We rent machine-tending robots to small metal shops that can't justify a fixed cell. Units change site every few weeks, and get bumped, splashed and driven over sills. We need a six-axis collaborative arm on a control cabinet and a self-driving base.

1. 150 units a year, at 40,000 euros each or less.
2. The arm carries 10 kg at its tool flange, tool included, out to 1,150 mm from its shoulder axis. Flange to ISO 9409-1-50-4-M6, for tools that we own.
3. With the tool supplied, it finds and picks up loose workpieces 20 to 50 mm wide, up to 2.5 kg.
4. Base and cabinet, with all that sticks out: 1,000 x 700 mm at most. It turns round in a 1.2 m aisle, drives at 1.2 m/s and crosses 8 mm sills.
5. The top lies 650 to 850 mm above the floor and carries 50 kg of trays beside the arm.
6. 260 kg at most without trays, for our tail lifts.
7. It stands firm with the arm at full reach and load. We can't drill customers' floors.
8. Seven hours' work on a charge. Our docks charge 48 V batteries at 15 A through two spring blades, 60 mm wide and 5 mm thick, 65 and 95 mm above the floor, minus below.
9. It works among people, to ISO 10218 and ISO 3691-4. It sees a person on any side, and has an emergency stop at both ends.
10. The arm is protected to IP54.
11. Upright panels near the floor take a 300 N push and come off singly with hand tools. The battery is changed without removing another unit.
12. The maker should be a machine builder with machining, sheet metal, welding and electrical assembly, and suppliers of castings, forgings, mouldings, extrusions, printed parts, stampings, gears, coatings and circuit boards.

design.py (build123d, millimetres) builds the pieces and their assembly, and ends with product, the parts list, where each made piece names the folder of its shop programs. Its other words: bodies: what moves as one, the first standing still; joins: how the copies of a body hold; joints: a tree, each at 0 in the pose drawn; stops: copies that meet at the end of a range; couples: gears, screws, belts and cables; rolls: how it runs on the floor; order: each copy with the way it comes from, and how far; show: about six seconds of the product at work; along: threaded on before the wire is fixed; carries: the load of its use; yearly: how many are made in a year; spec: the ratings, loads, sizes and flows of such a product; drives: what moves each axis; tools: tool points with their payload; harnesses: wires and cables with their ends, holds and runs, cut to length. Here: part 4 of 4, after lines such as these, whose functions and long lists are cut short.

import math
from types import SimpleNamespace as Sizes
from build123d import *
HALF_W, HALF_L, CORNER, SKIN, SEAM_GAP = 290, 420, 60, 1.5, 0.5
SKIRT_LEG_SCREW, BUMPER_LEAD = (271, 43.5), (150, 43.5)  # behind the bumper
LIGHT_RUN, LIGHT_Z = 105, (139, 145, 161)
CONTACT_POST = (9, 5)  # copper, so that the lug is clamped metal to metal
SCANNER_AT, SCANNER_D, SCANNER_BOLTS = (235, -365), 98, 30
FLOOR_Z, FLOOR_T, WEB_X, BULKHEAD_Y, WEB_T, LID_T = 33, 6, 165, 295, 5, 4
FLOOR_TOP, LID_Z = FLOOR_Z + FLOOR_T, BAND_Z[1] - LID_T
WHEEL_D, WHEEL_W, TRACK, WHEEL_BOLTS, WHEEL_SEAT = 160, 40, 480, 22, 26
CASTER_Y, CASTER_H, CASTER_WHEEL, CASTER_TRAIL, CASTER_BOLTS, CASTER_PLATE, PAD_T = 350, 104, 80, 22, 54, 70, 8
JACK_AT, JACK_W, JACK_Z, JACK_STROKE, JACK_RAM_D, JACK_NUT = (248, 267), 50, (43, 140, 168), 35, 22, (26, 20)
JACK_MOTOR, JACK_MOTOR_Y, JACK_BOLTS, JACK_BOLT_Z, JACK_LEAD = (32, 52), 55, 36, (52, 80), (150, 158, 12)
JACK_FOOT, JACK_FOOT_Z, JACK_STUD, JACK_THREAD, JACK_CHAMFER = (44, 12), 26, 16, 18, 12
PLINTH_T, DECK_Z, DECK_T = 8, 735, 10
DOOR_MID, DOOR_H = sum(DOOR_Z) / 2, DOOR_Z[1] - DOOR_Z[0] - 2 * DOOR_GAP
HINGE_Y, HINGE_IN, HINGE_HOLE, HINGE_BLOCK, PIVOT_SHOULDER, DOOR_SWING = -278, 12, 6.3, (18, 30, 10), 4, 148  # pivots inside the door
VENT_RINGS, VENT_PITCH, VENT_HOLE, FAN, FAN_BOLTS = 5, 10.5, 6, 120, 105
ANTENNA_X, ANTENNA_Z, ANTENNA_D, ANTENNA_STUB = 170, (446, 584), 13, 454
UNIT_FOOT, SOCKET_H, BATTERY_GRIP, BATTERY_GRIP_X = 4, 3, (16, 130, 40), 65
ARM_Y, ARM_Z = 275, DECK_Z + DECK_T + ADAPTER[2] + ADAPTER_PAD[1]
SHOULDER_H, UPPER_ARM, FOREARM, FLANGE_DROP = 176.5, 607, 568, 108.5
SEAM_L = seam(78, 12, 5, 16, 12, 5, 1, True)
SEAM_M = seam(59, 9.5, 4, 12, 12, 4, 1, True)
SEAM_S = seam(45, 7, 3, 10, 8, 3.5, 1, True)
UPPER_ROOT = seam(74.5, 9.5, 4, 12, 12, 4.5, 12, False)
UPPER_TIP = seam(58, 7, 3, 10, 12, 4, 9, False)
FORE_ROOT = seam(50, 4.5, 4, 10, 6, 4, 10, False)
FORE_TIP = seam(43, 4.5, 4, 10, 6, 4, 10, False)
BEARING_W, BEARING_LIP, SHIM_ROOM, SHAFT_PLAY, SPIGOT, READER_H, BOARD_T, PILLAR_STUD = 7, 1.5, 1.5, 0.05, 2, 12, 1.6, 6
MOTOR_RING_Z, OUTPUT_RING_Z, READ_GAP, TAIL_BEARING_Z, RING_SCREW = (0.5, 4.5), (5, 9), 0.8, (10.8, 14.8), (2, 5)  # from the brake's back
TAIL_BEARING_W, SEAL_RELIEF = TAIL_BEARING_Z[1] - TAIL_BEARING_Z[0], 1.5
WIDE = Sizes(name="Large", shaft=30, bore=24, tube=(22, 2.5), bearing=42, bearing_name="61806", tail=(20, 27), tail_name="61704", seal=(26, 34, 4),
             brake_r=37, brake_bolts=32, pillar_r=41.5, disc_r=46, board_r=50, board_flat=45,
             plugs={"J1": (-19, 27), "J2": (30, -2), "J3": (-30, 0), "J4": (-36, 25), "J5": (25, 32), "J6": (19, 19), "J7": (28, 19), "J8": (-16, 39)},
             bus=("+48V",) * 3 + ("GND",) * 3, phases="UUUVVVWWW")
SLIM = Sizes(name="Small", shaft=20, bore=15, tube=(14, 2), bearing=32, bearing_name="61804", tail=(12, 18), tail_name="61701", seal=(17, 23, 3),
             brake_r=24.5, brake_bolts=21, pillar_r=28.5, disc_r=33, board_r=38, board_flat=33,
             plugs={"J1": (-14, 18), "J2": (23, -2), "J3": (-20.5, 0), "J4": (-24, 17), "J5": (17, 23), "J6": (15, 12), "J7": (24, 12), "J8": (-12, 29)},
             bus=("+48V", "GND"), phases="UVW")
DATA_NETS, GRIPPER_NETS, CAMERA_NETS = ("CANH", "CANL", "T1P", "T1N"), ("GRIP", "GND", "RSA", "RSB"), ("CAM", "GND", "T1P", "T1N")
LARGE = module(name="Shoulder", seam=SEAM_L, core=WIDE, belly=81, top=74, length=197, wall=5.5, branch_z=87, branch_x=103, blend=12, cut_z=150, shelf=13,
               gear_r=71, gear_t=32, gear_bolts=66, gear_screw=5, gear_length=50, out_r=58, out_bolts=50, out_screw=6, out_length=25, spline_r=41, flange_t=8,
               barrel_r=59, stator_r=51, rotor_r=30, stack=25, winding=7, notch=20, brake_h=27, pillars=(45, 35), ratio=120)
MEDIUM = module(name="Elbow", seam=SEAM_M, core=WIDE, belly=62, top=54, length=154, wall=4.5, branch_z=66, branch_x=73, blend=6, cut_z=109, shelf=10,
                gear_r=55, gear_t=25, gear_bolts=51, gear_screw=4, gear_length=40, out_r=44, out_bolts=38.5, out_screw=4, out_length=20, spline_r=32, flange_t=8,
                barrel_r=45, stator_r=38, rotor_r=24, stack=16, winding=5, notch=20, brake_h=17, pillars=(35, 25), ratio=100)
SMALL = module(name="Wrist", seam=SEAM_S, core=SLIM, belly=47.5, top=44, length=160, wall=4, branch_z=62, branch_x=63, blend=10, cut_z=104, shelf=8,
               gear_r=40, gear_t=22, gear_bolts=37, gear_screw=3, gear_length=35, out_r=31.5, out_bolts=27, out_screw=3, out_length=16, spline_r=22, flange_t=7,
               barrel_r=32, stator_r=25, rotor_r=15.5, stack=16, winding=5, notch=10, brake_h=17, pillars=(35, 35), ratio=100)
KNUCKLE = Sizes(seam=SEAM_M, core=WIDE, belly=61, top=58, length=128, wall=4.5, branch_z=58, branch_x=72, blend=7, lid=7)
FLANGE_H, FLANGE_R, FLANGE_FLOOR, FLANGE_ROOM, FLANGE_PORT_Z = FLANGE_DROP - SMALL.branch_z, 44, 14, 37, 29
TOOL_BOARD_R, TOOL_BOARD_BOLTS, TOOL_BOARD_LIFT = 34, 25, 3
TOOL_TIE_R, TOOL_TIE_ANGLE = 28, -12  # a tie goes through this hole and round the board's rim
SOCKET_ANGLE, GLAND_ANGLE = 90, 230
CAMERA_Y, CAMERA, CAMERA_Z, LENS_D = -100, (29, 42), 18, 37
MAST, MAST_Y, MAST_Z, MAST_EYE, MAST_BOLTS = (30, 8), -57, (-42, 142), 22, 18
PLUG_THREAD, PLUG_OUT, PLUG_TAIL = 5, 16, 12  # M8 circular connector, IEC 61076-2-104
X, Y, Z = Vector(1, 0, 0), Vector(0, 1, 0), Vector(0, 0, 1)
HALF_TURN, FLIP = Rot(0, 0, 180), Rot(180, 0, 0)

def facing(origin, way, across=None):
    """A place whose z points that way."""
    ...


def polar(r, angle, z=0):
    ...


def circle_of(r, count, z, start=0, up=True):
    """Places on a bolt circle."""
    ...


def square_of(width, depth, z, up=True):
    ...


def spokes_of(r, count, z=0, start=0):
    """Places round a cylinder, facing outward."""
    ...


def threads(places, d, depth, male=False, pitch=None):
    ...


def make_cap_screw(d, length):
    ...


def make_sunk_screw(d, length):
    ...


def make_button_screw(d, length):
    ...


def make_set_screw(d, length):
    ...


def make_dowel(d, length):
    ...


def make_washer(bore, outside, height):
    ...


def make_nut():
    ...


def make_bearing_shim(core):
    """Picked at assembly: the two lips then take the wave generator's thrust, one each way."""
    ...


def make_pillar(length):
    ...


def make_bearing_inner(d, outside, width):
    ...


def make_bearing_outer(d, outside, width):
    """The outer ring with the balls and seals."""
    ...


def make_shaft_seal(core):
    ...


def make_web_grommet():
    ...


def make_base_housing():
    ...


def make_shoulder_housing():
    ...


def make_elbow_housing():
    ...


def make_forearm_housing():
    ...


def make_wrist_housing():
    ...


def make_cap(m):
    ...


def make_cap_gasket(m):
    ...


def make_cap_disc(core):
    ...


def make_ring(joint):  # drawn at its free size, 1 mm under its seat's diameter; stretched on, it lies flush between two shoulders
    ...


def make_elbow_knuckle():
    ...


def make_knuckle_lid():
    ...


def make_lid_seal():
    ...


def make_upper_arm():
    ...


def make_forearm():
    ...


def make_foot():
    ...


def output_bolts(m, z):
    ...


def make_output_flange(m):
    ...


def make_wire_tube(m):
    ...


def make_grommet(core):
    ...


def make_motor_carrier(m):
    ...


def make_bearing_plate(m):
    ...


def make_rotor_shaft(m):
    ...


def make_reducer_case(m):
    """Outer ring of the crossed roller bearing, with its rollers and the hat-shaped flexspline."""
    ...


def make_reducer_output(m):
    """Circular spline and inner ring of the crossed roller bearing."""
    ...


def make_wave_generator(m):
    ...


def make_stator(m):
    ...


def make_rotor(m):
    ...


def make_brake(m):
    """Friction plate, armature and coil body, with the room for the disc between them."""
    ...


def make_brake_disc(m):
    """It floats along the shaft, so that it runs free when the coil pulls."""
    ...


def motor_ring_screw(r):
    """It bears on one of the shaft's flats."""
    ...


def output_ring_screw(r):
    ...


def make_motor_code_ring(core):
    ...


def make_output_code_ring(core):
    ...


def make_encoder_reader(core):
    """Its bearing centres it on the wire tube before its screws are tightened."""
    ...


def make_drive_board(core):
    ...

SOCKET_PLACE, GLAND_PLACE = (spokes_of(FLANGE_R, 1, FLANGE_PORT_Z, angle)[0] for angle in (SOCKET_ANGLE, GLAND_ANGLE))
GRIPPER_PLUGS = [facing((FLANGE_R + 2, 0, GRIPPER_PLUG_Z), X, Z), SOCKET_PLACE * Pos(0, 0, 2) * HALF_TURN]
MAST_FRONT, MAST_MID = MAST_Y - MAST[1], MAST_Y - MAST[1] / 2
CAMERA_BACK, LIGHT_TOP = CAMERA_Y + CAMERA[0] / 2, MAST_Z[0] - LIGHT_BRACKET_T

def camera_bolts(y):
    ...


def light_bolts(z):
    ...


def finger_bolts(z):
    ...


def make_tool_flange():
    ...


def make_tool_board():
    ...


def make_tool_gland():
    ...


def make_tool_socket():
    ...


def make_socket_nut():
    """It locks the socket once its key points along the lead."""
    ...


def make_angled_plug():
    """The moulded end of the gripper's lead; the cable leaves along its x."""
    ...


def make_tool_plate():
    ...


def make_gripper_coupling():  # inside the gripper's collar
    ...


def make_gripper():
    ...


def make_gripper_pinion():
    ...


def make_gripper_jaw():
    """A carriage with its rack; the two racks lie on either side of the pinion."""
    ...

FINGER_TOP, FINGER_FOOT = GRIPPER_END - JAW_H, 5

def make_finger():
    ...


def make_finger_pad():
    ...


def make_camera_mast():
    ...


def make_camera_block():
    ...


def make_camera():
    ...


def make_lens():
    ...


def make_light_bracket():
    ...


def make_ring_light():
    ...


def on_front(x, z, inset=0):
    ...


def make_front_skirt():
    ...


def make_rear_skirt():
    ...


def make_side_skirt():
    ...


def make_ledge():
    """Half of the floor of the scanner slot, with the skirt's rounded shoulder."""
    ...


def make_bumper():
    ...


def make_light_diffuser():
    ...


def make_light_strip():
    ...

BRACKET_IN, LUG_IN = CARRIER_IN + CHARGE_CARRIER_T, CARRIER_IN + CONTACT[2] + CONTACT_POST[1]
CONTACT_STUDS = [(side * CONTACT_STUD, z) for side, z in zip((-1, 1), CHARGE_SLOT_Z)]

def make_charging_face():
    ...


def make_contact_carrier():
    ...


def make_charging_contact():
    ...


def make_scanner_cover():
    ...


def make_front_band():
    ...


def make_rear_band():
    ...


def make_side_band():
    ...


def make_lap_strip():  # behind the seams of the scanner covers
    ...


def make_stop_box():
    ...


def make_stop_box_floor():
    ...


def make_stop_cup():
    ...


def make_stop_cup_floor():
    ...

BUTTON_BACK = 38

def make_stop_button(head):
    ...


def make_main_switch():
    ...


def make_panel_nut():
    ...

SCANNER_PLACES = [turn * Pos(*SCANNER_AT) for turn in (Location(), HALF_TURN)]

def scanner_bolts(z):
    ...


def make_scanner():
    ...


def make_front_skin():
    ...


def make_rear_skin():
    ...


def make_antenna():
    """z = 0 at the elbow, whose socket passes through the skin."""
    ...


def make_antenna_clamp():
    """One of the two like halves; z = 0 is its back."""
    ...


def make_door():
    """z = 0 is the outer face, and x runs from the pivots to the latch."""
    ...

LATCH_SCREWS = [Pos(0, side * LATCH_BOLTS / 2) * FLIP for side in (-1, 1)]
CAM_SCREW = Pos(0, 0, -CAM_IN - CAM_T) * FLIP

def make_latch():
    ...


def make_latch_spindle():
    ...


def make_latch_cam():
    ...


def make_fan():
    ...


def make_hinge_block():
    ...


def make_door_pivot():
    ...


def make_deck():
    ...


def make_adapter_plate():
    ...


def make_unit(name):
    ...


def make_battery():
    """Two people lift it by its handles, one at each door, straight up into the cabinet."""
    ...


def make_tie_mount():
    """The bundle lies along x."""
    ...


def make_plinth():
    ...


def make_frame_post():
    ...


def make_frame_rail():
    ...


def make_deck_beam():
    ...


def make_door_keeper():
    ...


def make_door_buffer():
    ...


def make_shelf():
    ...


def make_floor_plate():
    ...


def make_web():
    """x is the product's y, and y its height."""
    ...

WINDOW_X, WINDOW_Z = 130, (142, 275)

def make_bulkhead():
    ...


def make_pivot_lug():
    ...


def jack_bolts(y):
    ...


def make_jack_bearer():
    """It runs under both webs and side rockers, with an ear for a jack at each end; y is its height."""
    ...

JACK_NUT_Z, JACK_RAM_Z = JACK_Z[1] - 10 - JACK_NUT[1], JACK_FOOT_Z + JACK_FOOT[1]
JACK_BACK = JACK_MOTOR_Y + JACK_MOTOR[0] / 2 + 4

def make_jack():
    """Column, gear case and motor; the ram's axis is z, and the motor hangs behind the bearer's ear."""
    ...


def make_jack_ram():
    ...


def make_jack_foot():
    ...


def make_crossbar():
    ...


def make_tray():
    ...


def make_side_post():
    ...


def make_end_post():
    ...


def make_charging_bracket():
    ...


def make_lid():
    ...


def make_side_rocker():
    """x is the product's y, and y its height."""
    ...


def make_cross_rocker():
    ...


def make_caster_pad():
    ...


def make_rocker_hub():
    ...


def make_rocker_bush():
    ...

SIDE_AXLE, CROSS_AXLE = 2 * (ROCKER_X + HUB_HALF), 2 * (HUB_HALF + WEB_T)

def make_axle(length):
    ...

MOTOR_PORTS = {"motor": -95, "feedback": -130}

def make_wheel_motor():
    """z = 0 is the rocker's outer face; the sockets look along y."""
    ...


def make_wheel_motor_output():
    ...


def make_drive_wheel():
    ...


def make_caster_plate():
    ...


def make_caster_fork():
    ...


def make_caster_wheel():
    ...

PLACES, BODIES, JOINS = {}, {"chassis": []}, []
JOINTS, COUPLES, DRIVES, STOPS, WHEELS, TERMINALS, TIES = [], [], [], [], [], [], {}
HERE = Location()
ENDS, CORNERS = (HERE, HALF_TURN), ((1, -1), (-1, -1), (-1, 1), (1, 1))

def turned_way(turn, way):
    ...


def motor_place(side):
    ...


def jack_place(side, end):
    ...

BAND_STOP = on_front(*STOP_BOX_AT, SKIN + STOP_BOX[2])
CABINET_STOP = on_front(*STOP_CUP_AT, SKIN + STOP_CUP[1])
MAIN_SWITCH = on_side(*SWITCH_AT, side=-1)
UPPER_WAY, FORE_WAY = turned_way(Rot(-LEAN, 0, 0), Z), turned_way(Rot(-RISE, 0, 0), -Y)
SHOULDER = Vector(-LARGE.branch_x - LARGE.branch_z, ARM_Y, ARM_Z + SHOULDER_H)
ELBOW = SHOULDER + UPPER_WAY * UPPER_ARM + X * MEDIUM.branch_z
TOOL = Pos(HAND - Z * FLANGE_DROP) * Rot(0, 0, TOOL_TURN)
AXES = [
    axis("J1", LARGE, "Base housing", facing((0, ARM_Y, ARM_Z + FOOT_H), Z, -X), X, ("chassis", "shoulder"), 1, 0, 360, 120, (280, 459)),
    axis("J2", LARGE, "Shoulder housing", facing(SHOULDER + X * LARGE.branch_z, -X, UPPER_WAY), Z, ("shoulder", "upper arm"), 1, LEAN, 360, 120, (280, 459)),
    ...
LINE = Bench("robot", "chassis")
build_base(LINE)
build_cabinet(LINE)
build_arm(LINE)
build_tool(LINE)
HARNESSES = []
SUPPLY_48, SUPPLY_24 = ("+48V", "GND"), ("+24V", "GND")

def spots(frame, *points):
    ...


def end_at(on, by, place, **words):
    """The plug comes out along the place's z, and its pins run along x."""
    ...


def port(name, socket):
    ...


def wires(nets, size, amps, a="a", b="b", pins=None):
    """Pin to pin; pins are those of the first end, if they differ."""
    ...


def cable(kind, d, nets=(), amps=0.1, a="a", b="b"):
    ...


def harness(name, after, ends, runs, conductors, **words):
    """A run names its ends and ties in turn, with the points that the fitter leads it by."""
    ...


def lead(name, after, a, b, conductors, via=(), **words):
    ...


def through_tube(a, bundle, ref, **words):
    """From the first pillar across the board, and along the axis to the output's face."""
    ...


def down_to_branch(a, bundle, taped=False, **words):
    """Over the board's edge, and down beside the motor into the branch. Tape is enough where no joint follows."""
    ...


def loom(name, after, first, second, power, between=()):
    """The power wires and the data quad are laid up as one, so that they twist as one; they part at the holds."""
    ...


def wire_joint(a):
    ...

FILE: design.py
def wire_arm():
    j1, j2, j3, j4, j5, j6 = AXES
    for a in AXES:
        wire_joint(a)
    heavy, light, spur = (WIDE.bus, "AWG16 PTFE flex", 10), (SLIM.bus, "AWG18 PTFE flex", 8), ("SPUR>+48V", "GND")
    thick, thin, fine, knuckle = 6.3, 3.6, 2.8, ELBOW + X * KNUCKLE.branch_z
    wide, micro_fit = {"fitted_in_place": True}, {"amps": 8.5}  # Micro-Fit contacts on AWG18 are rated 8.5 A

    top = through_tube(j1, thick, "J1", **wide)
    harness("Base bus", "@J1", {"power": port("Arm controller", "arm") | {"amps": 13}, "drives": port("Arm controller", "data"), "pictures": port("Vision computer", "camera"),
                                "bus": top.plugs[0], "data": top.plugs[1]},
            [[*top.way, (0, ARM_Y, DECK_Z + DECK_T), "deck"], [top.way[0], top.arches[0], "bus"], [top.way[0], top.arches[1], "data"],
             ["deck", (0, 145, 640), "power"], ["deck", (-20, 135, 640), "drives"], ["deck", (-20, 165, 650), (-40, 300, 500), "pictures"]],
            wires(*heavy, "power", "bus") + wires(DATA_NETS[:2], "AWG26 PTFE flex", 0.05, "data", "drives")
            + wires(DATA_NETS[2:], "AWG26 PTFE flex", 0.05, "data", "pictures", (3, 4)), cover="twisted")
    loom("Shoulder bus", "@J2", down_to_branch(j1, thick), through_tube(j2, thick, "J1", **wide), heavy)
    loom("Upper arm bus", "@J3", down_to_branch(j2, thick, taped=True), down_to_branch(j3, thick, taped=True, **wide), heavy, [SHOULDER + UPPER_WAY * (UPPER_ARM / 2)])
    loom("Forearm bus", "@J4", through_tube(j3, thin, "J8", **micro_fit), down_to_branch(j4, thin, **micro_fit), (spur, *light[1:]),
         [knuckle + FORE_WAY * KNUCKLE.branch_x, knuckle + FORE_WAY * (FOREARM / 2)])
    for name, a, b in (("Wrist bus", j4, j5), ("Hand bus", j5, j6)):
        loom(name, "@" + b.name, through_tube(a, thin, "J1", **micro_fit, **wide), down_to_branch(b, thin, **micro_fit), light)
    rim = TOOL * spokes_of(TOOL_BOARD_R - 2.2, 1, FLANGE_FLOOR + TOOL_BOARD_LIFT + BOARD_T + fine / 2 + 0.2, TOOL_TIE_ANGLE)[0]
    TIES["tool"] = {"tie": "Tool board-1", "at": rim.position, "along": Plane(rim).x_dir}
    tool = Sizes(way=["tool", *spots(TOOL, polar(24, TOOL_TIE_ANGLE + 40, FLANGE_PORT_Z))],
                 plugs=[{"board": "Tool board-1", "ref": ref, "keyed": "label"} for ref in ("J1", "J4")],
                 arches=spots(TOOL, polar(29, TOOL_TIE_ANGLE - 35, FLANGE_PORT_Z + 8), polar(29, TOOL_TIE_ANGLE - 65, FLANGE_PORT_Z + 2)))
    loom("Tool bus", "@J6", through_tube(j6, fine, "J8", **wide), tool, (spur, "AWG24 PTFE flex", 0.6))

    lead("Tool socket leads", "Tool board-1", end_at("Tool socket-1", "lead", TOOL * SOCKET_PLACE * Pos(0, 0, -8) * FLIP, pitch=1.2),
         {"board": "Tool board-1", "ref": "J2", "keyed": "label"}, wires(GRIPPER_NETS, "AWG26 PTFE", 0.5), spots(TOOL, (0, 24, FLANGE_PORT_Z + 5), (0, 15, FLANGE_PORT_Z + 6)), cover="twisted")
    TIES["gland"] = {"by": "Tool gland-1", "at": (TOOL * GLAND_PLACE).position, "along": Plane(TOOL * GLAND_PLACE).z_dir}
    harness("Camera lead", "Tool board-1", {"a": {"board": "Tool board-1", "ref": "J3", "keyed": "label", "fitted_in_place": True},
                                            "b": end_at("Camera-1", "JST GH 4", TOOL * facing((-CAMERA[0] / 2, CAMERA_BACK - 6, CAMERA_Z + 24), -X, Y), after="@camera")},
            [["a", *spots(TOOL, polar(22, GLAND_ANGLE, FLANGE_PORT_Z + 5)), "gland"], ["gland", *spots(TOOL, (-38, -68, FLANGE_PORT_Z + 8)), "b"]],
            wires(CAMERA_NETS, "AWG26 PTFE", 0.4), cover="twisted")
    HARNESSES[-1]["runs"][1]["cover"] = "sleeve"
    tails = [TOOL * place * facing((PLUG_TAIL, 0, PLUG_OUT), X, Y) for place in GRIPPER_PLUGS]
    lead("Gripper lead", "Angled plug-2", end_at("Tool socket-1", "M8 4", tails[1], drawn="Angled plug-2"), end_at("Gripper-1", "M8 4", tails[0], drawn="Angled plug-1"),
         [cable("4x0.25 cable", 4.5, GRIPPER_NETS, 0.5)], spots(TOOL, (48, 40, FLANGE_PORT_Z), (61, 8, 12)))
    lead("Ring light lead", "Ring light-1", end_at("Camera-1", "JST GH 2", TOOL * facing((-CAMERA[0] / 2, CAMERA_BACK - 6, CAMERA_Z + 6), -X, Y)),
         end_at("Ring light-1", "lead", TOOL * Pos(-MAST[0] / 2 - 4, MAST_FRONT - 9, LIGHT_TOP), pitch=1.2), wires(SUPPLY_24, "AWG26 PTFE", 0.25),
         spots(TOOL, (-23, CAMERA_BACK - 2, CAMERA_Z), (-MAST[0] / 2 - 3, MAST_FRONT - 9, 0)), cover="sleeve", dressed=True)


def stop_nets(name):
    return [f"{name}_{channel}" for channel in ("A1", "A2", "B1", "B2")]


def behind(copy, place):
    """The terminals on the back of a button or switch."""
    return end_at(copy, "ferrule", place * Pos(0, 0, -BUTTON_BACK) * FLIP, pitch=4)

def wire_base():
    units = "Base controller-1"
    for name, a, b, conductors, via in (
            ("Battery lead", ("Battery", "out"), ("Fuse block", "in"), wires(SUPPLY_48, "AWG10 silicone", 38), [(105, -70, 298), (145, -40, 258), "battery", (140, 55, 228)]),
            ("Contactor feed", ("Fuse block", "out"), ("Contactor", "in"), wires(SUPPLY_48, "AWG10 silicone", 30), [(95, 100, 245)]),
            ("Converter feed", ("Fuse block", "aux"), ("Converter", "in"), wires(SUPPLY_48, "AWG16", 8), [(120, 160, 208)]),
            ("Wheel drive feed", ("Contactor", "wheels"), ("Wheel drive", "power"), wires(SUPPLY_48, "AWG10 silicone", 30), [(18, 72, 245)]),
            ("Controller feed", ("Converter", "controller"), ("Base controller", "power"), wires(SUPPLY_24, "AWG16 silicone", 10), [(72, 216, 228)]),
            ("Contactor coils", ("Base controller", "coil"), ("Contactor", "coil"), wires(("COIL1", "GND", "COIL2", "GND", "MIRROR", "MIRROR_RETURN"), "AWG22", 0.15), [(32, 150, 238)]),
            ("Wheel stop lead", ("Base controller", "wheel stop"), ("Wheel drive", "stop"), wires((*SUPPLY_24, *stop_nets("STO")), "AWG22", 0.3), [(-16, 160, 220)]),
            ("Wheel bus", ("Base controller", "bus"), ("Wheel drive", "bus"), wires(DATA_NETS[:2], "AWG22", 0.05), [(-45, 160, 215)]),
            ("Battery bus", ("Base controller", "battery"), ("Battery", "data"), wires(DATA_NETS[:2], "AWG22", 0.05), [(-125, 150, 250), "battery bus", (-90, -40, 285)]),
            ("Charge feed", ("Battery", "charge"), ("Charge relay", "battery"), wires(SUPPLY_48, "AWG12 silicone", 15), [(30, -232, 284), (30, -260, 230)])):
        lead(name, units, port(*a), port(*b), conductors, via, **({"cover": "twisted"} if name.endswith("bus") else {}))
    for k, (name, side) in enumerate((("right", 1), ("left", -1)), 1):
        for what, plug, conductors, high in (("motor", "MR30", wires("UVW", "AWG16 silicone", 9), 225),
                                             ("feedback", "Micro-Fit 2x4", [cable("8x0.14 screened cable", 5, ("+5V", "GND", "CLK+", "CLK-", "DATA+", "DATA-", "BRAKE+", "BRAKE-"), 0.3)], 255)):
            socket, drive = motor_place(side) * facing((0, 30 + SOCKET_H, MOTOR_PORTS[what]), Y, Z), port("Wheel drive", f"{name} {what}")
            lead(f"{name.title()} {what} cable", units, drive, end_at(f"Wheel motor-{k}", plug, socket), conductors,
                 [((drive["at"].X + socket.position.X) / 2, drive["at"].Y / 2, high), (socket.position.X, 0, 175)])
    studs = [end_at(post, "ring M4", facing((x, LUG_IN - HALF_L, z), way, Y)) for post, (x, z), way in zip(TERMINALS, CONTACT_STUDS, (Z, -X))]
    harness("Charging lead", "@charging contacts", {"relay": port("Charge relay", "dock"), "minus": studs[0], "plus": studs[1]},
            [["relay", (-60, -260, 155), (-120, -BULKHEAD_Y, 158), "charging", (-22, -385, 140), (-24, -393, 100), "minus"], ["charging", (-15, -380, 148), (-2, -394, 112), "plus"]],
            [["DOCK+", "relay.1", "plus.1", "AWG12 silicone red", 15], ["DOCK-", "relay.2", "minus.1", "AWG12 silicone black", 15]])

    # Under the ledge: a loom to each corner's light and jack; two of them also serve a bumper, and one the charge relay
    for k, (side, end) in enumerate(CORNERS, 1):
        name, bumper, socket = f"corner {k}", {1: 1, 3: 2}.get(k), jack_place(side, end) * facing((0, -JACK_BACK, JACK_LEAD[1]), -Y, Z)
        ends = {"port": port("Base controller", name), "jack": end_at(f"Jack-{k}", "M12 5", socket, exit=-X * side, fitted_in_place=True),
                "lamp": end_at(f"Light strip-{k}", "lead", facing((side * (HALF_W - LIGHT_RUN + 10), end * (HALF_L - SKIN - 6.5), sum(LIGHT_Z[1:]) / 2), -Y * end, X), pitch=2)}
        ends["port"]["fitted_in_place"] = True
        window, hole = (side * (WINDOW_X + 18), end * BULKHEAD_Y, 160), (side * WEB_X, end * JACK_LEAD[0], JACK_LEAD[1])
        down = [(side * 120, 140, 255), name + " middle"] if end < 0 else [(side * 115, 250, 232), (side * 154, 205, 195)]
        fork = [name + " middle"] if end < 0 else ["port", down[0], (side * 152, 238, 190)]
        runs = [["port", *down, name, window, "lamp"], [*fork, f"jack {k}", hole, "jack"]]
        conductors = wires(SUPPLY_24, "AWG24", 0.1, "port", "lamp") + wires((*SUPPLY_24, "LOWER", "LOADED", "HOME"), "AWG22", 1.7, "port", "jack", range(3, 8))
        if bumper:
            ends["edge"] = end_at(f"Bumper-{bumper}", "lead", ENDS[bumper - 1] * on_front(*BUMPER_LEAD) * FLIP, pitch=1.6)
            runs.append([name, window, (side * 132, end * 380, 160), f"bumper {bumper}", (side * 140, end * 408, 56), "edge"])
            conductors += wires(("EDGE", "EDGE_RETURN"), "AWG24", 0.01, "port", "edge", (9, 10))
        if k == 2:
            ends |= {"relay port": port("Base controller", "charge"), "relay": port("Charge relay", "coil")}
            runs += [["relay port", *down], [name, (-135, -280, 170), (-70, -270, 150), "relay"]]
            conductors += wires(("CHARGE", "GND", "DOCKED", "DOCKED_RETURN"), "AWG24", 0.1, "relay port", "relay")
        harness(f"Corner loom {k}", "Side skirt-2", ends, runs, conductors, cover="tape")

    # Above the scanner slot
    scanner_nets = ("+24V", "GND", "OSSD1", "OSSD2", "TX+", "TX-", "RX+", "RX-")
    for k, (place, via) in enumerate(zip(SCANNER_PLACES, ([(-50, 170, 262), (90, 120, 280), "scanner middle", "scanner web", (142, -BULKHEAD_Y, 258)], [(-85, 268, 262), (-WINDOW_X, BULKHEAD_Y + 15, 258)])), 1):
        lead(f"Scanner cable {k}", "@lid", port("Base controller", f"scanner {k}"), end_at(f"Scanner-{k}", "mould", place * spokes_of(SCANNER_D / 2 - 2, 1, 258, 170)[0]),
             [cable("8x0.14 screened cable", 5, scanner_nets, 0.2)], via)
    lead("Band stop lead", "@lid", port("Base controller", "band stop"), behind("Band stop button-1", BAND_STOP), wires(stop_nets("STOP1"), "AWG22", 0.02),
         [(-120, 150, 275), "stop middle", "stop web", (-144, -BULKHEAD_Y, 257)], cover="tape")
    lead("Main switch lead", "@lid", port("Battery", "enable"), behind("Main switch-1", MAIN_SWITCH), wires(("ENABLE", "ENABLE_RETURN"), "AWG22", 0.02),
         [(-125, -45, 272), "switch", (-WEB_X, 110, 238)])


def wire_cabinet():
    units, network = "Arm controller-1", [cable("Cat6 patch cable", 4)]
    lead("Arm feed", units, port("Contactor", "arm"), port("Arm controller", "power"), wires(SUPPLY_48, "AWG10 silicone", 30),
         [(66, 188, 305), "arm feed", (70, 158, 540)])
    lead("Arm logic feed", units, port("Converter", "arm"), port("Arm controller", "logic"), wires(SUPPLY_24, "AWG20", 2.5), [(120, 195, 310), "arm logic", (115, 168, 508)])
    lead("Arm stop lead", units, port("Base controller", "arm stop"), port("Arm controller", "stop"), wires(stop_nets("ARM"), "AWG22", 0.02),
         [(-60, 200, 320), "arm stop", (-60, 168, 508)], cover="tape")
    lead("Computer feed", units, port("Converter", "computer"), port("Vision computer", "power"), wires(SUPPLY_24, "AWG20", 2), [(80, 255, 350), (35, 298, 440)])
    lead("Gateway feed", units, port("Converter", "gateway"), port("Gateway", "power"), wires(SUPPLY_24, "AWG20", 0.4), [(118, 264, 320), (120, 298, 398)])
    for k, (name, turn, way) in enumerate((("front", HERE, [(40, 225, 300), (185, 200, 328), "shelf rear", "shelf front", "plinth", (232, -305, 335)]),
                                           ("rear", HALF_TURN, [(-120, 255, 310), (-225, 315, 340)])), 1):
        lead(f"{name.title()} stop lead", units, port("Base controller", name + " stop"), behind(f"Cabinet stop button-{k}", turn * CABINET_STOP),
             wires(stop_nets(f"STOP{k + 1}"), "AWG22", 0.02), [*way, f"post {k} low", f"post {k} high", turned_way(turn, (215, -325, 652))], cover="tape")
    lead("Base network", units, port("Base controller", "net"), port("Gateway", "base"), network, [(15, 260, 350), (62, 305, 430)])
    lead("Arm network", units, port("Arm controller", "net"), port("Gateway", "arm"), network, [(152, 200, 555), (152, 320, 460)])
    lead("Computer network", units, port("Vision computer", "net"), port("Gateway", "computer"), network, [(38, 383, 462)])
    for k, side in enumerate((1, -1), 1):
        lead(f"Antenna cable {k}", units, port("Gateway", f"antenna {k}"), end_at(f"Antenna-{k}", "SMA", facing((side * ANTENNA_X, 8 - HALF_L, ANTENNA_STUB), Y, X)),
             [cable("coax RG316", 2.5, amps=0.01)], [(side * 20 + 150, 300, 620), f"roof {k} rear", f"roof {k} front", (side * ANTENNA_X, -345, 510)])
        lead(f"Fan lead {k}", "Latch cam-2", port("Arm controller", f"fan {k}"), end_at(f"Fan-{k}", "lead", facing((side * (HALF_W - 9), -FAN / 2, DOOR_MID + 40), -Y, Z), pitch=1.6),
             wires(SUPPLY_24, "AWG24 silicone", 0.13), [(side * 174, -6, 512), f"fan {k}", (side * 235, -80, 345), f"sill {k}", (side * 272, HINGE_Y + 25, 380), f"hinge {k}", f"door {k}"])


wire_base()
wire_cabinet()
wire_arm()

def copies(name, piece):
    return [place * piece for place in PLACES[name]]


if __name__ == "__main__":
    assembly = Compound(children=[
        *copies("Floor plate", make_floor_plate()),  # Floor plate
        *copies("Jack bearer", make_jack_bearer()),  # Jack bearer
        *copies("Web", make_web()),  # Web
        *copies("Tray", make_tray()),  # Tray
        *copies("Bulkhead", make_bulkhead()),  # Bulkhead
        *copies("Crossbar", make_crossbar()),  # Crossbar
        *copies("Pivot lug", make_pivot_lug()),  # Pivot lug
        *copies("Charging bracket", make_charging_bracket()),  # Charging bracket
        *copies("End post", make_end_post()),  # End post
        *copies("Side post", make_side_post()),  # Side post
        *copies("Tie mount", make_tie_mount()),  # Tie mount
        *copies("Jack", make_jack()),  # Jack
        *copies("Jack ram", make_jack_ram()),  # Jack ram
        *copies("Jack foot", make_jack_foot()),  # Jack foot
        *copies("Web grommet", make_web_grommet()),  # Web grommet
        *copies("Cross rocker", make_cross_rocker()),  # Cross rocker
        *copies("Rocker hub", make_rocker_hub()),  # Rocker hub
        *copies("Caster pad", make_caster_pad()),  # Caster pad
        *copies("Rocker bush", make_rocker_bush()),  # Rocker bush
        *copies("Caster plate", make_caster_plate()),  # Caster plate
        *copies("Caster fork", make_caster_fork()),  # Caster fork
        *copies("Caster wheel", make_caster_wheel()),  # Caster wheel
        *copies("Cross axle", make_axle(CROSS_AXLE)),  # Cross axle
        *copies("Axle washer", make_washer(8.4, 30, 3)),  # Axle washer
        *copies("Side rocker", make_side_rocker()),  # Side rocker
        *copies("Side axle", make_axle(SIDE_AXLE)),  # Side axle
        *copies("Wheel motor", make_wheel_motor()),  # Wheel motor
        *copies("Wheel motor output", make_wheel_motor_output()),  # Wheel motor output
        *copies("Drive wheel", make_drive_wheel()),  # Drive wheel
        *copies("Charge relay", make_unit("Charge relay")),  # Charge relay
        *copies("Battery", make_battery()),  # Battery
        *copies("Fuse block", make_unit("Fuse block")),  # Fuse block
        *copies("Contactor", make_unit("Contactor")),  # Contactor
        *copies("Wheel drive", make_unit("Wheel drive")),  # Wheel drive
        *copies("Converter", make_unit("Converter")),  # Converter
        *copies("Base controller", make_unit("Base controller")),  # Base controller
        *copies("Contact carrier", make_contact_carrier()),  # Contact carrier
        *copies("Charging contact", make_charging_contact()),  # Charging contact
        *copies("Contact post", make_washer(4.3, *CONTACT_POST)),  # Contact post
        *copies("Charging face", make_charging_face()),  # Charging face
        *copies("Front skirt", make_front_skirt()),  # Front skirt
        *copies("Light diffuser", make_light_diffuser()),  # Light diffuser
        *copies("Light strip", make_light_strip()),  # Light strip
        *copies("Bumper", make_bumper()),  # Bumper
        *copies("Side skirt", make_side_skirt()),  # Side skirt
        *copies("Rear skirt", make_rear_skirt()),  # Rear skirt
        *copies("Ledge", make_ledge()),  # Ledge
        *copies("Lid", make_lid()),  # Lid
        *copies("Front band", make_front_band()),  # Front band
        *copies("Rear band", make_rear_band()),  # Rear band
        *copies("Side band", make_side_band()),  # Side band
        *copies("Lap strip", make_lap_strip()),  # Lap strip
        *copies("Stop box", make_stop_box()),  # Stop box
        *copies("Stop box floor", make_stop_box_floor()),  # Stop box floor
        *copies("Band stop button", make_stop_button(32)),  # Band stop button
        *copies("Panel nut", make_panel_nut()),  # Panel nut
        *copies("Main switch", make_main_switch()),  # Main switch
        *copies("Scanner", make_scanner()),  # Scanner
        *copies("Scanner cover", make_scanner_cover()),  # Scanner cover
        *copies("Plinth", make_plinth()),  # Plinth
        *copies("Frame post", make_frame_post()),  # Frame post
        *copies("Frame rail", make_frame_rail()),  # Frame rail
        *copies("Deck beam", make_deck_beam()),  # Deck beam
        *copies("Door keeper", make_door_keeper()),  # Door keeper
        *copies("Hinge block", make_hinge_block()),  # Hinge block
        *copies("Front skin", make_front_skin()),  # Front skin
        *copies("Stop cup", make_stop_cup()),  # Stop cup
        *copies("Stop cup floor", make_stop_cup_floor()),  # Stop cup floor
        *copies("Rear skin", make_rear_skin()),  # Rear skin
        *copies("Cabinet stop button", make_stop_button(44)),  # Cabinet stop button
        *copies("Antenna clamp", make_antenna_clamp()),  # Antenna clamp
        *copies("Antenna", make_antenna()),  # Antenna
        *copies("Nut M4", make_nut()),  # Nut M4
        *copies("Shelf", make_shelf()),  # Shelf
        *copies("Arm controller", make_unit("Arm controller")),  # Arm controller
        *copies("Vision computer", make_unit("Vision computer")),  # Vision computer
        *copies("Gateway", make_unit("Gateway")),  # Gateway
        *copies("Door", make_door()),  # Door
        *copies("Latch", make_latch()),  # Latch
        *copies("Latch spindle", make_latch_spindle()),  # Latch spindle
        *copies("Fan", make_fan()),  # Fan
        *copies("Door buffer", make_door_buffer()),  # Door buffer
        *copies("Door spacer", make_washer(6.4, 12, 1)),  # Door spacer
        *copies("Door pivot", make_door_pivot()),  # Door pivot
        *copies("Latch cam", make_latch_cam()),  # Latch cam
        *copies("Cam washer", make_washer(4.3, 12, 1)),  # Cam washer
        *copies("Deck", make_deck()),  # Deck
        *copies("Adapter plate", make_adapter_plate()),  # Adapter plate
        *copies("Foot", make_foot()),  # Foot
        *copies("Shoulder rotor shaft", make_rotor_shaft(LARGE)),  # Shoulder rotor shaft
        *copies("Shoulder rotor", make_rotor(LARGE)),  # Shoulder rotor
        *copies("Large bearing inner", make_bearing_inner(WIDE.shaft, WIDE.bearing, BEARING_W)),  # Large bearing inner
        *copies("Large bearing outer", make_bearing_outer(WIDE.shaft, WIDE.bearing, BEARING_W)),  # Large bearing outer
        *copies("Shoulder motor carrier", make_motor_carrier(LARGE)),  # Shoulder motor carrier
        *copies("Shoulder stator", make_stator(LARGE)),  # Shoulder stator
        *copies("Large bearing shim", make_bearing_shim(WIDE)),  # Large bearing shim
        *copies("Shoulder bearing plate", make_bearing_plate(LARGE)),  # Shoulder bearing plate
        *copies("Shoulder brake", make_brake(LARGE)),  # Shoulder brake
        *copies("Shoulder brake disc", make_brake_disc(LARGE)),  # Shoulder brake disc
        *copies("Large motor code ring", make_motor_code_ring(WIDE)),  # Large motor code ring
        *copies("Shoulder output flange", make_output_flange(LARGE)),  # Shoulder output flange
        *copies("Shoulder wire tube", make_wire_tube(LARGE)),  # Shoulder wire tube
        *copies("Large grommet", make_grommet(WIDE)),  # Large grommet
        *copies("Large shaft seal", make_shaft_seal(WIDE)),  # Large shaft seal
        *copies("Base housing", make_base_housing()),  # Base housing
        *copies("Shoulder reducer case", make_reducer_case(LARGE)),  # Shoulder reducer case
        *copies("Shoulder reducer output", make_reducer_output(LARGE)),  # Shoulder reducer output
        *copies("Shoulder wave generator", make_wave_generator(LARGE)),  # Shoulder wave generator
        *copies("Large output code ring", make_output_code_ring(WIDE)),  # Large output code ring
        *copies("Large encoder reader", make_encoder_reader(WIDE)),  # Large encoder reader
        *copies("Large tail bearing inner", make_bearing_inner(*WIDE.tail, TAIL_BEARING_W)),  # Large tail bearing inner
        *copies("Large tail bearing outer", make_bearing_outer(*WIDE.tail, TAIL_BEARING_W)),  # Large tail bearing outer
        *copies("Large drive board", make_drive_board(WIDE)),  # Large drive board
        *copies("Shoulder ring", make_ring(SEAM_L)),  # Shoulder ring
        *copies("Shoulder housing", make_shoulder_housing()),  # Shoulder housing
        *copies("Upper arm", make_upper_arm()),  # Upper arm
        *copies("Upper root ring", make_ring(UPPER_ROOT)),  # Upper root ring
        *copies("Elbow rotor shaft", make_rotor_shaft(MEDIUM)),  # Elbow rotor shaft
        *copies("Elbow rotor", make_rotor(MEDIUM)),  # Elbow rotor
        *copies("Elbow motor carrier", make_motor_carrier(MEDIUM)),  # Elbow motor carrier
        *copies("Elbow stator", make_stator(MEDIUM)),  # Elbow stator
        *copies("Elbow bearing plate", make_bearing_plate(MEDIUM)),  # Elbow bearing plate
        *copies("Elbow brake", make_brake(MEDIUM)),  # Elbow brake
        *copies("Elbow brake disc", make_brake_disc(MEDIUM)),  # Elbow brake disc
        *copies("Elbow output flange", make_output_flange(MEDIUM)),  # Elbow output flange
        *copies("Elbow wire tube", make_wire_tube(MEDIUM)),  # Elbow wire tube
        *copies("Elbow housing", make_elbow_housing()),  # Elbow housing
        *copies("Elbow reducer case", make_reducer_case(MEDIUM)),  # Elbow reducer case
        *copies("Elbow reducer output", make_reducer_output(MEDIUM)),  # Elbow reducer output
        *copies("Elbow wave generator", make_wave_generator(MEDIUM)),  # Elbow wave generator
        *copies("Upper tip ring", make_ring(UPPER_TIP)),  # Upper tip ring
        *copies("Elbow knuckle", make_elbow_knuckle()),  # Elbow knuckle
        *copies("Elbow ring", make_ring(SEAM_M)),  # Elbow ring
        *copies("Forearm", make_forearm()),  # Forearm
        *copies("Fore root ring", make_ring(FORE_ROOT)),  # Fore root ring
        *copies("Wrist rotor shaft", make_rotor_shaft(SMALL)),  # Wrist rotor shaft
        *copies("Wrist rotor", make_rotor(SMALL)),  # Wrist rotor
        *copies("Small bearing inner", make_bearing_inner(SLIM.shaft, SLIM.bearing, BEARING_W)),  # Small bearing inner
        *copies("Small bearing outer", make_bearing_outer(SLIM.shaft, SLIM.bearing, BEARING_W)),  # Small bearing outer
        *copies("Wrist motor carrier", make_motor_carrier(SMALL)),  # Wrist motor carrier
        *copies("Wrist stator", make_stator(SMALL)),  # Wrist stator
        *copies("Small bearing shim", make_bearing_shim(SLIM)),  # Small bearing shim
        *copies("Wrist bearing plate", make_bearing_plate(SMALL)),  # Wrist bearing plate
        *copies("Wrist brake", make_brake(SMALL)),  # Wrist brake
        *copies("Wrist brake disc", make_brake_disc(SMALL)),  # Wrist brake disc
        *copies("Small motor code ring", make_motor_code_ring(SLIM)),  # Small motor code ring
        *copies("Wrist output flange", make_output_flange(SMALL)),  # Wrist output flange
        *copies("Wrist wire tube", make_wire_tube(SMALL)),  # Wrist wire tube
        *copies("Small grommet", make_grommet(SLIM)),  # Small grommet
        *copies("Small shaft seal", make_shaft_seal(SLIM)),  # Small shaft seal
        *copies("Forearm housing", make_forearm_housing()),  # Forearm housing
        *copies("Wrist reducer case", make_reducer_case(SMALL)),  # Wrist reducer case
        *copies("Wrist reducer output", make_reducer_output(SMALL)),  # Wrist reducer output
        *copies("Wrist wave generator", make_wave_generator(SMALL)),  # Wrist wave generator
        *copies("Small output code ring", make_output_code_ring(SLIM)),  # Small output code ring
        *copies("Small encoder reader", make_encoder_reader(SLIM)),  # Small encoder reader
        *copies("Small tail bearing inner", make_bearing_inner(*SLIM.tail, TAIL_BEARING_W)),  # Small tail bearing inner
        *copies("Small tail bearing outer", make_bearing_outer(*SLIM.tail, TAIL_BEARING_W)),  # Small tail bearing outer
        *copies("Small drive board", make_drive_board(SLIM)),  # Small drive board
        *copies("Fore tip ring", make_ring(FORE_TIP)),  # Fore tip ring
        *copies("Wrist housing", make_wrist_housing()),  # Wrist housing
        *copies("Wrist ring", make_ring(SEAM_S)),  # Wrist ring
        *copies("Tool flange", make_tool_flange()),  # Tool flange
        *copies("Tool socket", make_tool_socket()),  # Tool socket
        *copies("Socket nut", make_socket_nut()),  # Socket nut
        *copies("Tool gland", make_tool_gland()),  # Tool gland
        *copies("Board spacer", make_washer(3.2, 6, TOOL_BOARD_LIFT)),  # Board spacer
        *copies("Tool board", make_tool_board()),  # Tool board
        *copies("Shoulder cap gasket", make_cap_gasket(LARGE)),  # Shoulder cap gasket
        *copies("Shoulder cap", make_cap(LARGE)),  # Shoulder cap
        *copies("Large cap disc", make_cap_disc(WIDE)),  # Large cap disc
        *copies("Elbow cap gasket", make_cap_gasket(MEDIUM)),  # Elbow cap gasket
        *copies("Elbow cap", make_cap(MEDIUM)),  # Elbow cap
        *copies("Wrist cap gasket", make_cap_gasket(SMALL)),  # Wrist cap gasket
        *copies("Wrist cap", make_cap(SMALL)),  # Wrist cap
        *copies("Small cap disc", make_cap_disc(SLIM)),  # Small cap disc
        *copies("Lid seal", make_lid_seal()),  # Lid seal
        *copies("Knuckle lid", make_knuckle_lid()),  # Knuckle lid
        *copies("Tool plate", make_tool_plate()),  # Tool plate
        *copies("Gripper coupling", make_gripper_coupling()),  # Gripper coupling
        *copies("Gripper", make_gripper()),  # Gripper
        *copies("Gripper jaw", make_gripper_jaw()),  # Gripper jaw
        *copies("Gripper pinion", make_gripper_pinion()),  # Gripper pinion
        *copies("Finger", make_finger()),  # Finger
        *copies("Finger pad", make_finger_pad()),  # Finger pad
        *copies("Angled plug", make_angled_plug()),  # Angled plug
        *copies("Camera mast", make_camera_mast()),  # Camera mast
        *copies("Camera block", make_camera_block()),  # Camera block
        *copies("Camera", make_camera()),  # Camera
        *copies("Light bracket", make_light_bracket()),  # Light bracket
        *copies("Ring light", make_ring_light()),  # Ring light
        *copies("Lens", make_lens()),  # Lens
        *copies("Button screw M3x6", make_button_screw(3, 6)),  # Button screw M3x6
        *copies("Button screw M3x10", make_button_screw(3, 10)),  # Button screw M3x10
        *copies("Button screw M4x6", make_button_screw(4, 6)),  # Button screw M4x6
        *copies("Button screw M4x10", make_button_screw(4, 10)),  # Button screw M4x10
        *copies("Button screw M4x12", make_button_screw(4, 12)),  # Button screw M4x12
        *copies("Button screw M4x16", make_button_screw(4, 16)),  # Button screw M4x16
        *copies("Cap screw M3x16", make_cap_screw(3, 16)),  # Cap screw M3x16
        *copies("Cap screw M3x35", make_cap_screw(3, 35)),  # Cap screw M3x35
        *copies("Cap screw M3x45", make_cap_screw(3, 45)),  # Cap screw M3x45
        *copies("Cap screw M4x8", make_cap_screw(4, 8)),  # Cap screw M4x8
        *copies("Cap screw M4x10", make_cap_screw(4, 10)),  # Cap screw M4x10
        *copies("Cap screw M4x16", make_cap_screw(4, 16)),  # Cap screw M4x16
        *copies("Cap screw M4x20", make_cap_screw(4, 20)),  # Cap screw M4x20
        *copies("Cap screw M4x30", make_cap_screw(4, 30)),  # Cap screw M4x30
        *copies("Cap screw M4x40", make_cap_screw(4, 40)),  # Cap screw M4x40
        *copies("Cap screw M5x10", make_cap_screw(5, 10)),  # Cap screw M5x10
        *copies("Cap screw M5x50", make_cap_screw(5, 50)),  # Cap screw M5x50
        *copies("Cap screw M6x10", make_cap_screw(6, 10)),  # Cap screw M6x10
        *copies("Cap screw M6x16", make_cap_screw(6, 16)),  # Cap screw M6x16
        *copies("Cap screw M6x25", make_cap_screw(6, 25)),  # Cap screw M6x25
        *copies("Cap screw M8x16", make_cap_screw(8, 16)),  # Cap screw M8x16
        *copies("Cap screw M8x25", make_cap_screw(8, 25)),  # Cap screw M8x25
        *copies("Cap screw M8x30", make_cap_screw(8, 30)),  # Cap screw M8x30
        *copies("Cap screw M8x35", make_cap_screw(8, 35)),  # Cap screw M8x35
        *copies("Dowel 4x12", make_dowel(4, 12)),  # Dowel 4x12
        *copies("Dowel 6x14", make_dowel(6, 14)),  # Dowel 6x14
        *copies("Dowel 6x18", make_dowel(6, 18)),  # Dowel 6x18
        *copies("Dowel 16x35", make_dowel(16, 35)),  # Dowel 16x35
        *copies("Pillar M3x25", make_pillar(25)),  # Pillar M3x25
        *copies("Pillar M3x35", make_pillar(35)),  # Pillar M3x35
        *copies("Pillar M3x45", make_pillar(45)),  # Pillar M3x45
        *copies("Set screw M2x5", make_set_screw(*RING_SCREW)),  # Set screw M2x5
        *copies("Set screw M4x10", make_set_screw(4, 10)),  # Set screw M4x10
        *copies("Sunk screw M3x10", make_sunk_screw(3, 10)),  # Sunk screw M3x10
        *copies("Sunk screw M3x12", make_sunk_screw(3, 12)),  # Sunk screw M3x12
        *copies("Sunk screw M4x12", make_sunk_screw(4, 12)),  # Sunk screw M4x12
        *copies("Sunk screw M4x20", make_sunk_screw(4, 20)),  # Sunk screw M4x20
        *copies("Sunk screw M5x16", make_sunk_screw(5, 16)),  # Sunk screw M5x16
        *copies("Sunk screw M6x20", make_sunk_screw(6, 20)),  # Sunk screw M6x20
    ])

# ================================================================ product
WHITE, GREY, DARK, BLUE, BLACK = "#f1f1f1 paint", "#a4a6a9 paint", "#55575a paint", "#1f57b0 plastic", "black plastic"
FRAME_PAINT = "#6d7073 paint"
STEEL, SHEET, ALU, CAST = "mild steel S235", "steel DC01", "aluminium 6061-T6", "aluminium A356"
PIECES = {}


def made(material, finish, *names):
    PIECES.update({name: {"folder": name.lower().replace(" ", "_"), "material": material, "finish": finish} for name in names})


def bought(name, sold_as, grams, finish, material="steel", **words):
    PIECES[name] = {"bought": sold_as, "grams": grams, "finish": finish, "material": material, **words}


made(STEEL, FRAME_PAINT, "Floor plate", "Web", "Bulkhead", "Crossbar", "Tray", "Pivot lug", "Charging bracket", "End post", "Side post",
     "Side rocker", "Cross rocker", "Caster pad", "Rocker hub", "Jack bearer", "Shelf")
made(STEEL, "zinc steel", "Latch cam")
made(STEEL, WHITE, "Lid", "Lap strip", "Frame post", "Frame rail", "Deck beam", "Door keeper", "Hinge block")
made(STEEL, GREY, "Plinth", "Stop box")
made(STEEL, DARK, "Stop cup")
made(SHEET, GREY, "Stop box floor")
made(SHEET, DARK, "Stop cup floor")
made(SHEET, WHITE, "Front skirt", "Rear skirt", "Side skirt", "Front band", "Rear band", "Side band", "Scanner cover", "Front skin", "Rear skin", "Door")
made("steel C45", "blackened steel", "Side axle", "Cross axle")
made("ABS", "#e4e4e4 plastic", "Ledge", "Charging face")
made("acetal (POM)", BLACK, "Contact carrier")
made("copper", "nickel", "Charging contact")
made("rubber NBR", "black rubber", "Finger pad")
made("resin", "#b8ecf4 plastic", "Light diffuser")
made("PA12", WHITE, "Antenna clamp", "Knuckle lid")
made("ABS", "#f1f1f1 plastic", "Shoulder cap", "Elbow cap")
made("ABS", "#a4a6a9 plastic", "Wrist cap")
made("ABS", "#c4c5c7 plastic", "Large cap disc")
made("ABS", "#8c8e91 plastic", "Small cap disc")
made("silicone", BLUE, "Shoulder ring", "Elbow ring", "Wrist ring", "Upper root ring", "Upper tip ring", "Fore root ring", "Fore tip ring")
made(ALU, "aluminium", "Deck", "Adapter plate", "Tool flange", "Gripper coupling")
made(ALU, GREY, "Foot")
made(ALU, "#55575a anodised aluminium", "Tool plate", "Camera mast", "Camera block", "Light bracket", "Finger")
made(CAST, GREY, "Base housing", "Shoulder housing", "Elbow housing", "Upper arm")
made(CAST, WHITE, "Elbow knuckle", "Forearm", "Forearm housing", "Wrist housing")
made("FR4", "green", "Large drive board", "Small drive board", "Tool board")

# Through the gear each brake holds 1.5 times the load at full reach, and stays under the reducer's peak
for m, gear, motor, holding, grams in ((LARGE, 32, "3.2 N m 800 W", 3.6, (1350, 1350, 390, 1050, 330, 630, 50)),
                                       (MEDIUM, 25, "1.8 N m 560 W", 2, (620, 560, 170, 450, 130, 390, 50)),
                                       (SMALL, 17, "0.55 N m 170 W", 0.6, (270, 230, 70, 175, 45, 150, 20))):
    made("aluminium 7075-T6", "aluminium", m.name + " output flange")
    made(ALU, "aluminium", m.name + " motor carrier", m.name + " bearing plate")
    made("steel C45", "steel", m.name + " rotor shaft")
    made("stainless steel 304", "stainless steel", m.name + " wire tube")
    made("foam", "#b4b6b8 plastic", m.name + " cap gasket")  # closed-cell and self-adhesive, squeezed by a third
    reducer = f"strain wave reducer, hollow, size {gear}, {m.ratio}:1, with crossed roller bearing and lip seal"
    bought(m.name + " reducer case", reducer, grams[0], "steel")
    bought(m.name + " reducer output", reducer, grams[1], "steel", threads=threads(output_bolts(m, m.gear_z - 1), m.out_screw, 2 * m.out_screw + 1))
    bought(m.name + " wave generator", reducer, grams[2], "steel")
    for part, mass, finish in (("stator", grams[3], "copper"), ("rotor", grams[4], "blackened steel")):
        bought(f"{m.name} {part}", f"frameless servo motor {2 * m.stator_r} x {m.stack}, 48 V {motor}", mass, finish)
    for part, mass in (("brake", grams[5]), ("brake disc", grams[6])):
        bought(f"{m.name} {part}", f"spring-applied holding brake, hollow, 48 V 6 W {holding} N m", mass, "blackened steel")

for core, grams in ((WIDE, (9, 17, 16, 9, 45)), (SLIM, (6, 12, 10, 6, 20))):
    bearing = f"ball bearing {core.bearing_name}-2RS, {core.shaft} x {core.bearing} x {BEARING_W}"
    bought(core.name + " bearing inner", bearing, grams[0], "steel")
    bought(core.name + " bearing outer", bearing, grams[1], "steel")
    for ring in ("inner", "outer"):
        bought(f"{core.name} tail bearing {ring}", f"ball bearing {core.tail_name}-2RS, {core.tail[0]} x {core.tail[1]} x {TAIL_BEARING_W:g}", core.tail[0] / 8, "steel")
    bought(core.name + " bearing shim", f"ground shim ring {core.bearing - 4} x {core.bearing}, in steps of 0.05", core.bearing / 16, "steel")
    bought(core.name + " shaft seal", "rotary shaft lip seal {} x {} x {}, NBR".format(*core.seal), 2, "black rubber", "rubber")
    rim = core.shaft / 2 + 7
    bought(core.name + " motor code ring", f"magnetic code ring with set screw hub, bore {core.shaft - 2}", grams[2], "blackened steel",
           threads=threads(motor_ring_screw(rim), RING_SCREW[0], 8))
    rim = core.shaft / 2 + 2
    bought(core.name + " output code ring", f"absolute magnetic code ring with set screw hub, bore {core.tail[0]}", grams[3], "blackened steel",
           threads=threads(output_ring_screw(rim), RING_SCREW[0], rim - core.tail[0] / 2))
    bought(core.name + " encoder reader", f"dual absolute encoder read head {2 * core.brake_r:g}, 20 bit, 3.3 V", grams[4], BLACK, "PBT-GF30")
    bought(core.name + " grommet", f"open grommet for a {core.tube[0]} mm tube", 1, "black rubber", "rubber")

STANDARDS = {"Cap screw": "ISO4762", "Sunk screw": "ISO10642", "Button screw": "ISO7380", "Set screw": "ISO4026", "Dowel": "ISO2338", "Nut": "ISO4032"}
for name in PLACES:
    kind, _, size = name.rpartition(" ")
    if kind in STANDARDS:
        PIECES[name] = {"bought": f"{STANDARDS[kind]} {size}"}
    elif kind == "Pillar":
        length = int(size.partition("x")[2])
        bought(name, f"hexagon spacer {size}, male and female", length / 6, "zinc steel",
               threads=threads([Pos(0, 0, length)], 3, 9) + threads([HERE], 3, PILLAR_STUD, male=True))

bought("Battery", "lithium iron phosphate battery 48 V 40 Ah with BMS protection, thermistor, CAN port and two handles", 19000, "#26303c paint")
bought("Charge relay", "charge relay 58 V 30 A, two poles, coil 24 V, with 20 A fuse and dock voltage detector", 200, BLACK, "PBT-GF30")
bought("Fuse block", "fuse block 58 V, fuses 40 A and 10 A, with return bus", 150, BLACK, "PBT-GF30")
bought("Contactor", "safety contactor pair 48 V 80 A, two coils 24 V, with mirror contacts, precharge and return bus", 550, BLACK, "PBT-GF30")
bought("Wheel drive", "two-axis servo drive 48 V 2 x 15 A with 24 V logic supply, two-channel safe torque off, brake outputs and braking shunt", 900, "aluminium", "aluminium")
bought("Converter", "DC converter 48 V to 24 V 400 W, fused outputs", 550, "aluminium", "aluminium")
bought("Base controller", "navigation and two-channel safety controller with inertial sensor and fused outputs, 24 V 25 W", 1300, "#2d5f9a paint", "aluminium")
bought("Arm controller", "robot arm controller 48 V, with 24 V logic supply, arm output fused at 30 A and braking shunt", 9500, "#c9cacc paint")
bought("Vision computer", "passively cooled vision computer with 100BASE-T1 camera port, 24 V 45 W", 2200, DARK, "aluminium")
bought("Gateway", "wireless network gateway 24 V 8 W", 550, DARK, "aluminium")
WHEEL_MOTOR = "servo motor 48 V 400 W with brake, encoder and 20:1 planetary wheel gearbox"
bought("Wheel motor", WHEEL_MOTOR, 3900, "black paint")
bought("Wheel motor output", WHEEL_MOTOR, 500, "steel", threads=threads(circle_of(WHEEL_BOLTS, 6, WHEEL_SEAT), 6, 12))
bought("Drive wheel", "drive wheel 160 x 40, polyurethane tread on a steel centre", 2000, "#b3a05a plastic")
JACK_NAME = "electric jack with gear motor, driver and self-locking lead screw, 35 mm stroke, 1500 N, 24 V 40 W"
bought("Jack", JACK_NAME, 1100, "aluminium", "aluminium", threads=threads(jack_bolts(-JACK_W / 2), 6, JACK_THREAD))
bought("Jack ram", JACK_NAME, 250, "steel", threads=threads([Pos(0, 0, JACK_RAM_Z) * FLIP], 10, JACK_STUD + 4, pitch=1.5))
bought("Jack foot", "machine foot 44, M10 x 16, steel with a bonded non-slip rubber sole", 110, "blackened steel",
       threads=threads([Pos(0, 0, JACK_RAM_Z + JACK_STUD)], 10, JACK_STUD, male=True, pitch=1.5))
bought("Web grommet", "open grommet for a 12 mm hole", 1, "black rubber", "rubber")
bought("Door buffer", "push-in rubber buffer 10 x 3 for a 6 mm hole", 0.5, "black rubber", "rubber")
CASTER = "swivel castor 80 x 32, polyurethane, 150 kg"
bought("Caster plate", CASTER, 350, "zinc steel", threads=threads(square_of(CASTER_BOLTS, CASTER_BOLTS, CASTER_H), 6, 9))
bought("Caster fork", CASTER, 350, "zinc steel")
bought("Caster wheel", CASTER, 250, "#3a3a3a plastic")
bought("Rocker bush", "flanged plain bearing 20 x 23 x 17, PTFE lined", 16, "bronze", "bronze")
bought("Contact post", "tinned copper spacer 4.3 x 9 x 5", 2, "nickel", "copper")
bought("Lid seal", "O-ring 100 x 2, NBR 50 Shore", 1.2, "black rubber", "rubber")
bought("Axle washer", "shaft end washer 8.4 x 30 x 3", 15, "zinc steel")
bought("Scanner", "safety laser scanner, 270 degrees, 24 V 5 W", 800, "#232323 plastic", "aluminium", threads=threads(scanner_bolts(LID_Z), 4, 10))
bought("Bumper", "safety contact edge 22 x 12, self-adhesive, with lead", 220, "black rubber", "rubber")
bought("Light strip", "LED strip 24 V 2 W, self-adhesive, with lead", 8, "white plastic", "silicone")
PANEL_THREAD = threads([HERE], 22, 12, male=True, pitch=1)

bought("Cabinet stop button", "emergency stop button 22 mm, head 44, two contacts", 60, "#b5171c plastic", "PA6", threads=PANEL_THREAD)
bought("Band stop button", "emergency stop button 22 mm, head 32, two contacts", 50, "#b5171c plastic", "PA6", threads=PANEL_THREAD)
bought("Main switch", "rotary on-off switch 22 mm", 50, "#707274 plastic", "PA6", threads=PANEL_THREAD)
bought("Panel nut", "panel nut M22 x 1", 3, BLACK, "PA6", threads=threads([Pos(0, 0, 6)], 22, 6, pitch=1))
bought("Antenna", "rod antenna 2.4 and 5 GHz, right-angle SMA socket", 25, BLACK, "ABS")
LATCH_NAME = "swing-handle cam latch 116 x 28, with detent"
bought("Latch", LATCH_NAME, 140, "#3c3d3f paint", "zinc", threads=threads(LATCH_SCREWS, 3, 5.2))
bought("Latch spindle", LATCH_NAME, 7, "zinc steel", threads=threads([CAM_SCREW], 4, 9))
bought("Cam washer", "large washer ISO 7093 M4", 1, "zinc steel")
bought("Fan", "fan 120 x 25 with filter mat and guard, 24 V 3 W", 170, BLACK, "PBT-GF30", threads=threads(square_of(FAN_BOLTS, FAN_BOLTS, 0), 3, 10))
bought("Door pivot", "shoulder screw 6 x 4, M5", 4, "blackened steel", threads=threads([Pos(0, 0, -PIVOT_SHOULDER)], 5, 8, male=True))
bought("Door spacer", "nylon washer 6.4 x 12 x 1", 0.1, "white plastic", "PA6")
bought("Tie mount", "self-adhesive cable tie mount 19 x 19", 0.7, "white plastic", "PA6")
bought("Board spacer", "nylon spacer 3.2 x 6 x 3", 0.1, "white plastic", "PA6")
bought("Tool socket", "M8 panel socket, 4 poles, with leads", 3, "nickel", "brass", threads=threads([Pos(0, 0, 2 + PLUG_THREAD)], 8, 10 + PLUG_THREAD, male=True, pitch=1))
bought("Socket nut", "lock nut M8 x 1", 1, "nickel", "brass", threads=threads([FLIP], 8, 2, pitch=1))
bought("Tool gland", "cable gland M8 for 2 to 3 mm", 3, "nickel", "brass", threads=threads([HERE], 8, 6, male=True))
bought("Angled plug", "M8 angled plug, 4 poles, moulded on its lead", 5, "#3c3d3f plastic", "PA6", threads=threads([FLIP], 8, PLUG_THREAD, pitch=1))
GRIPPER_NAME = "parallel gripper with servo motor, brake, gearbox and rack set, 50 mm stroke, 140 N, 24 V 12 W"
bought("Gripper", GRIPPER_NAME, 940, DARK, "aluminium", threads=threads([GRIPPER_PLUGS[0] * FLIP], 8, PLUG_THREAD, male=True, pitch=1))
bought("Gripper pinion", GRIPPER_NAME, 8, "steel")
bought("Gripper jaw", GRIPPER_NAME, 45, "blackened steel", threads=threads(finger_bolts(FINGER_TOP), 3, 6.5))
bought("Camera", "camera 29 x 29 x 42, C-mount, 100BASE-T1 Ethernet, 24 V 3 W", 70, DARK, "aluminium",
       threads=threads(camera_bolts(CAMERA_BACK), 3, 8) + threads([Pos(0, CAMERA_Y, CAMERA_Z) * FLIP], 25.4, 4, pitch=0.794))
bought("Lens", "C-mount lens 12 mm", 90, DARK, "aluminium", threads=threads([Pos(0, 0, 3.5)], 25.4, 3.5, male=True, pitch=0.794))
bought("Ring light", "LED ring light 124 x 52, 24 V 6 W", 280, "#6a6c6f paint", "aluminium", threads=threads(light_bolts(LIGHT_TOP), 4, 10))

product = {
    "name": "Mobile manipulator: 10 kg collaborative arm on a self-driving cabinet",
    "yearly": 150,
    "pieces": PIECES,
    "bodies": BODIES,
    "joins": JOINS,
    "joints": JOINTS,
    "stops": STOPS,
    "couples": COUPLES,
    "drives": DRIVES,
    "rolls": {"along": [0, -1, 0], "wheels": WHEELS},
    # 10 kg at the flange, less the 2 kg of gripper and camera that are drawn. The rubber pads hold 3 kg of that by friction, with a threefold margin.
    # The rating is at the flange's face; with the load as far out as the fingers, J2's rated torque bears 7 kg at full reach
    "tools": [{"on": "Tool flange-1", "at": TOOL.position, "payload_kg": 8}],
    "carries": [{"on": ["Deck-1"], "newtons": 500}],
    "harnesses": HARNESSES,
    "order": LINE.groups + LINE.steps,
    "show": [
        {"move": {"roll": 300}, "seconds": 1},
        {"move": {f"jack {k}": JACK_FOOT_Z for k in range(1, 5)}, "seconds": 0.5},
        {"move": {"J1": 75, "J2": -30, "J3": -5, "J4": -35, "J5": 25, "J6": 80}, "seconds": 1.6},
        {"move": {"J2": -42, "J3": -15, "J4": -57, "J5": 0}, "seconds": 0.7},
        {"move": {"finger 1": 22}, "seconds": 0.5},
        {"move": {"J1": 20, "J2": -5, "J3": -20, "J4": -25, "J6": -20}, "seconds": 1.2},
        {"move": {"J2": -15, "J3": -35, "J4": -50}, "seconds": 0.7},
        {"move": {"finger 1": 0}, "seconds": 0.5},
    ],
    # The mass is an estimate: arm 40 kg, base 120, cabinet with contents 68, tool 2. The watts are a shift's average; the peak is 1,650
    "spec": {"grams": 230000, "volts": 48, "watts": 260, "run_hours": 7},
}
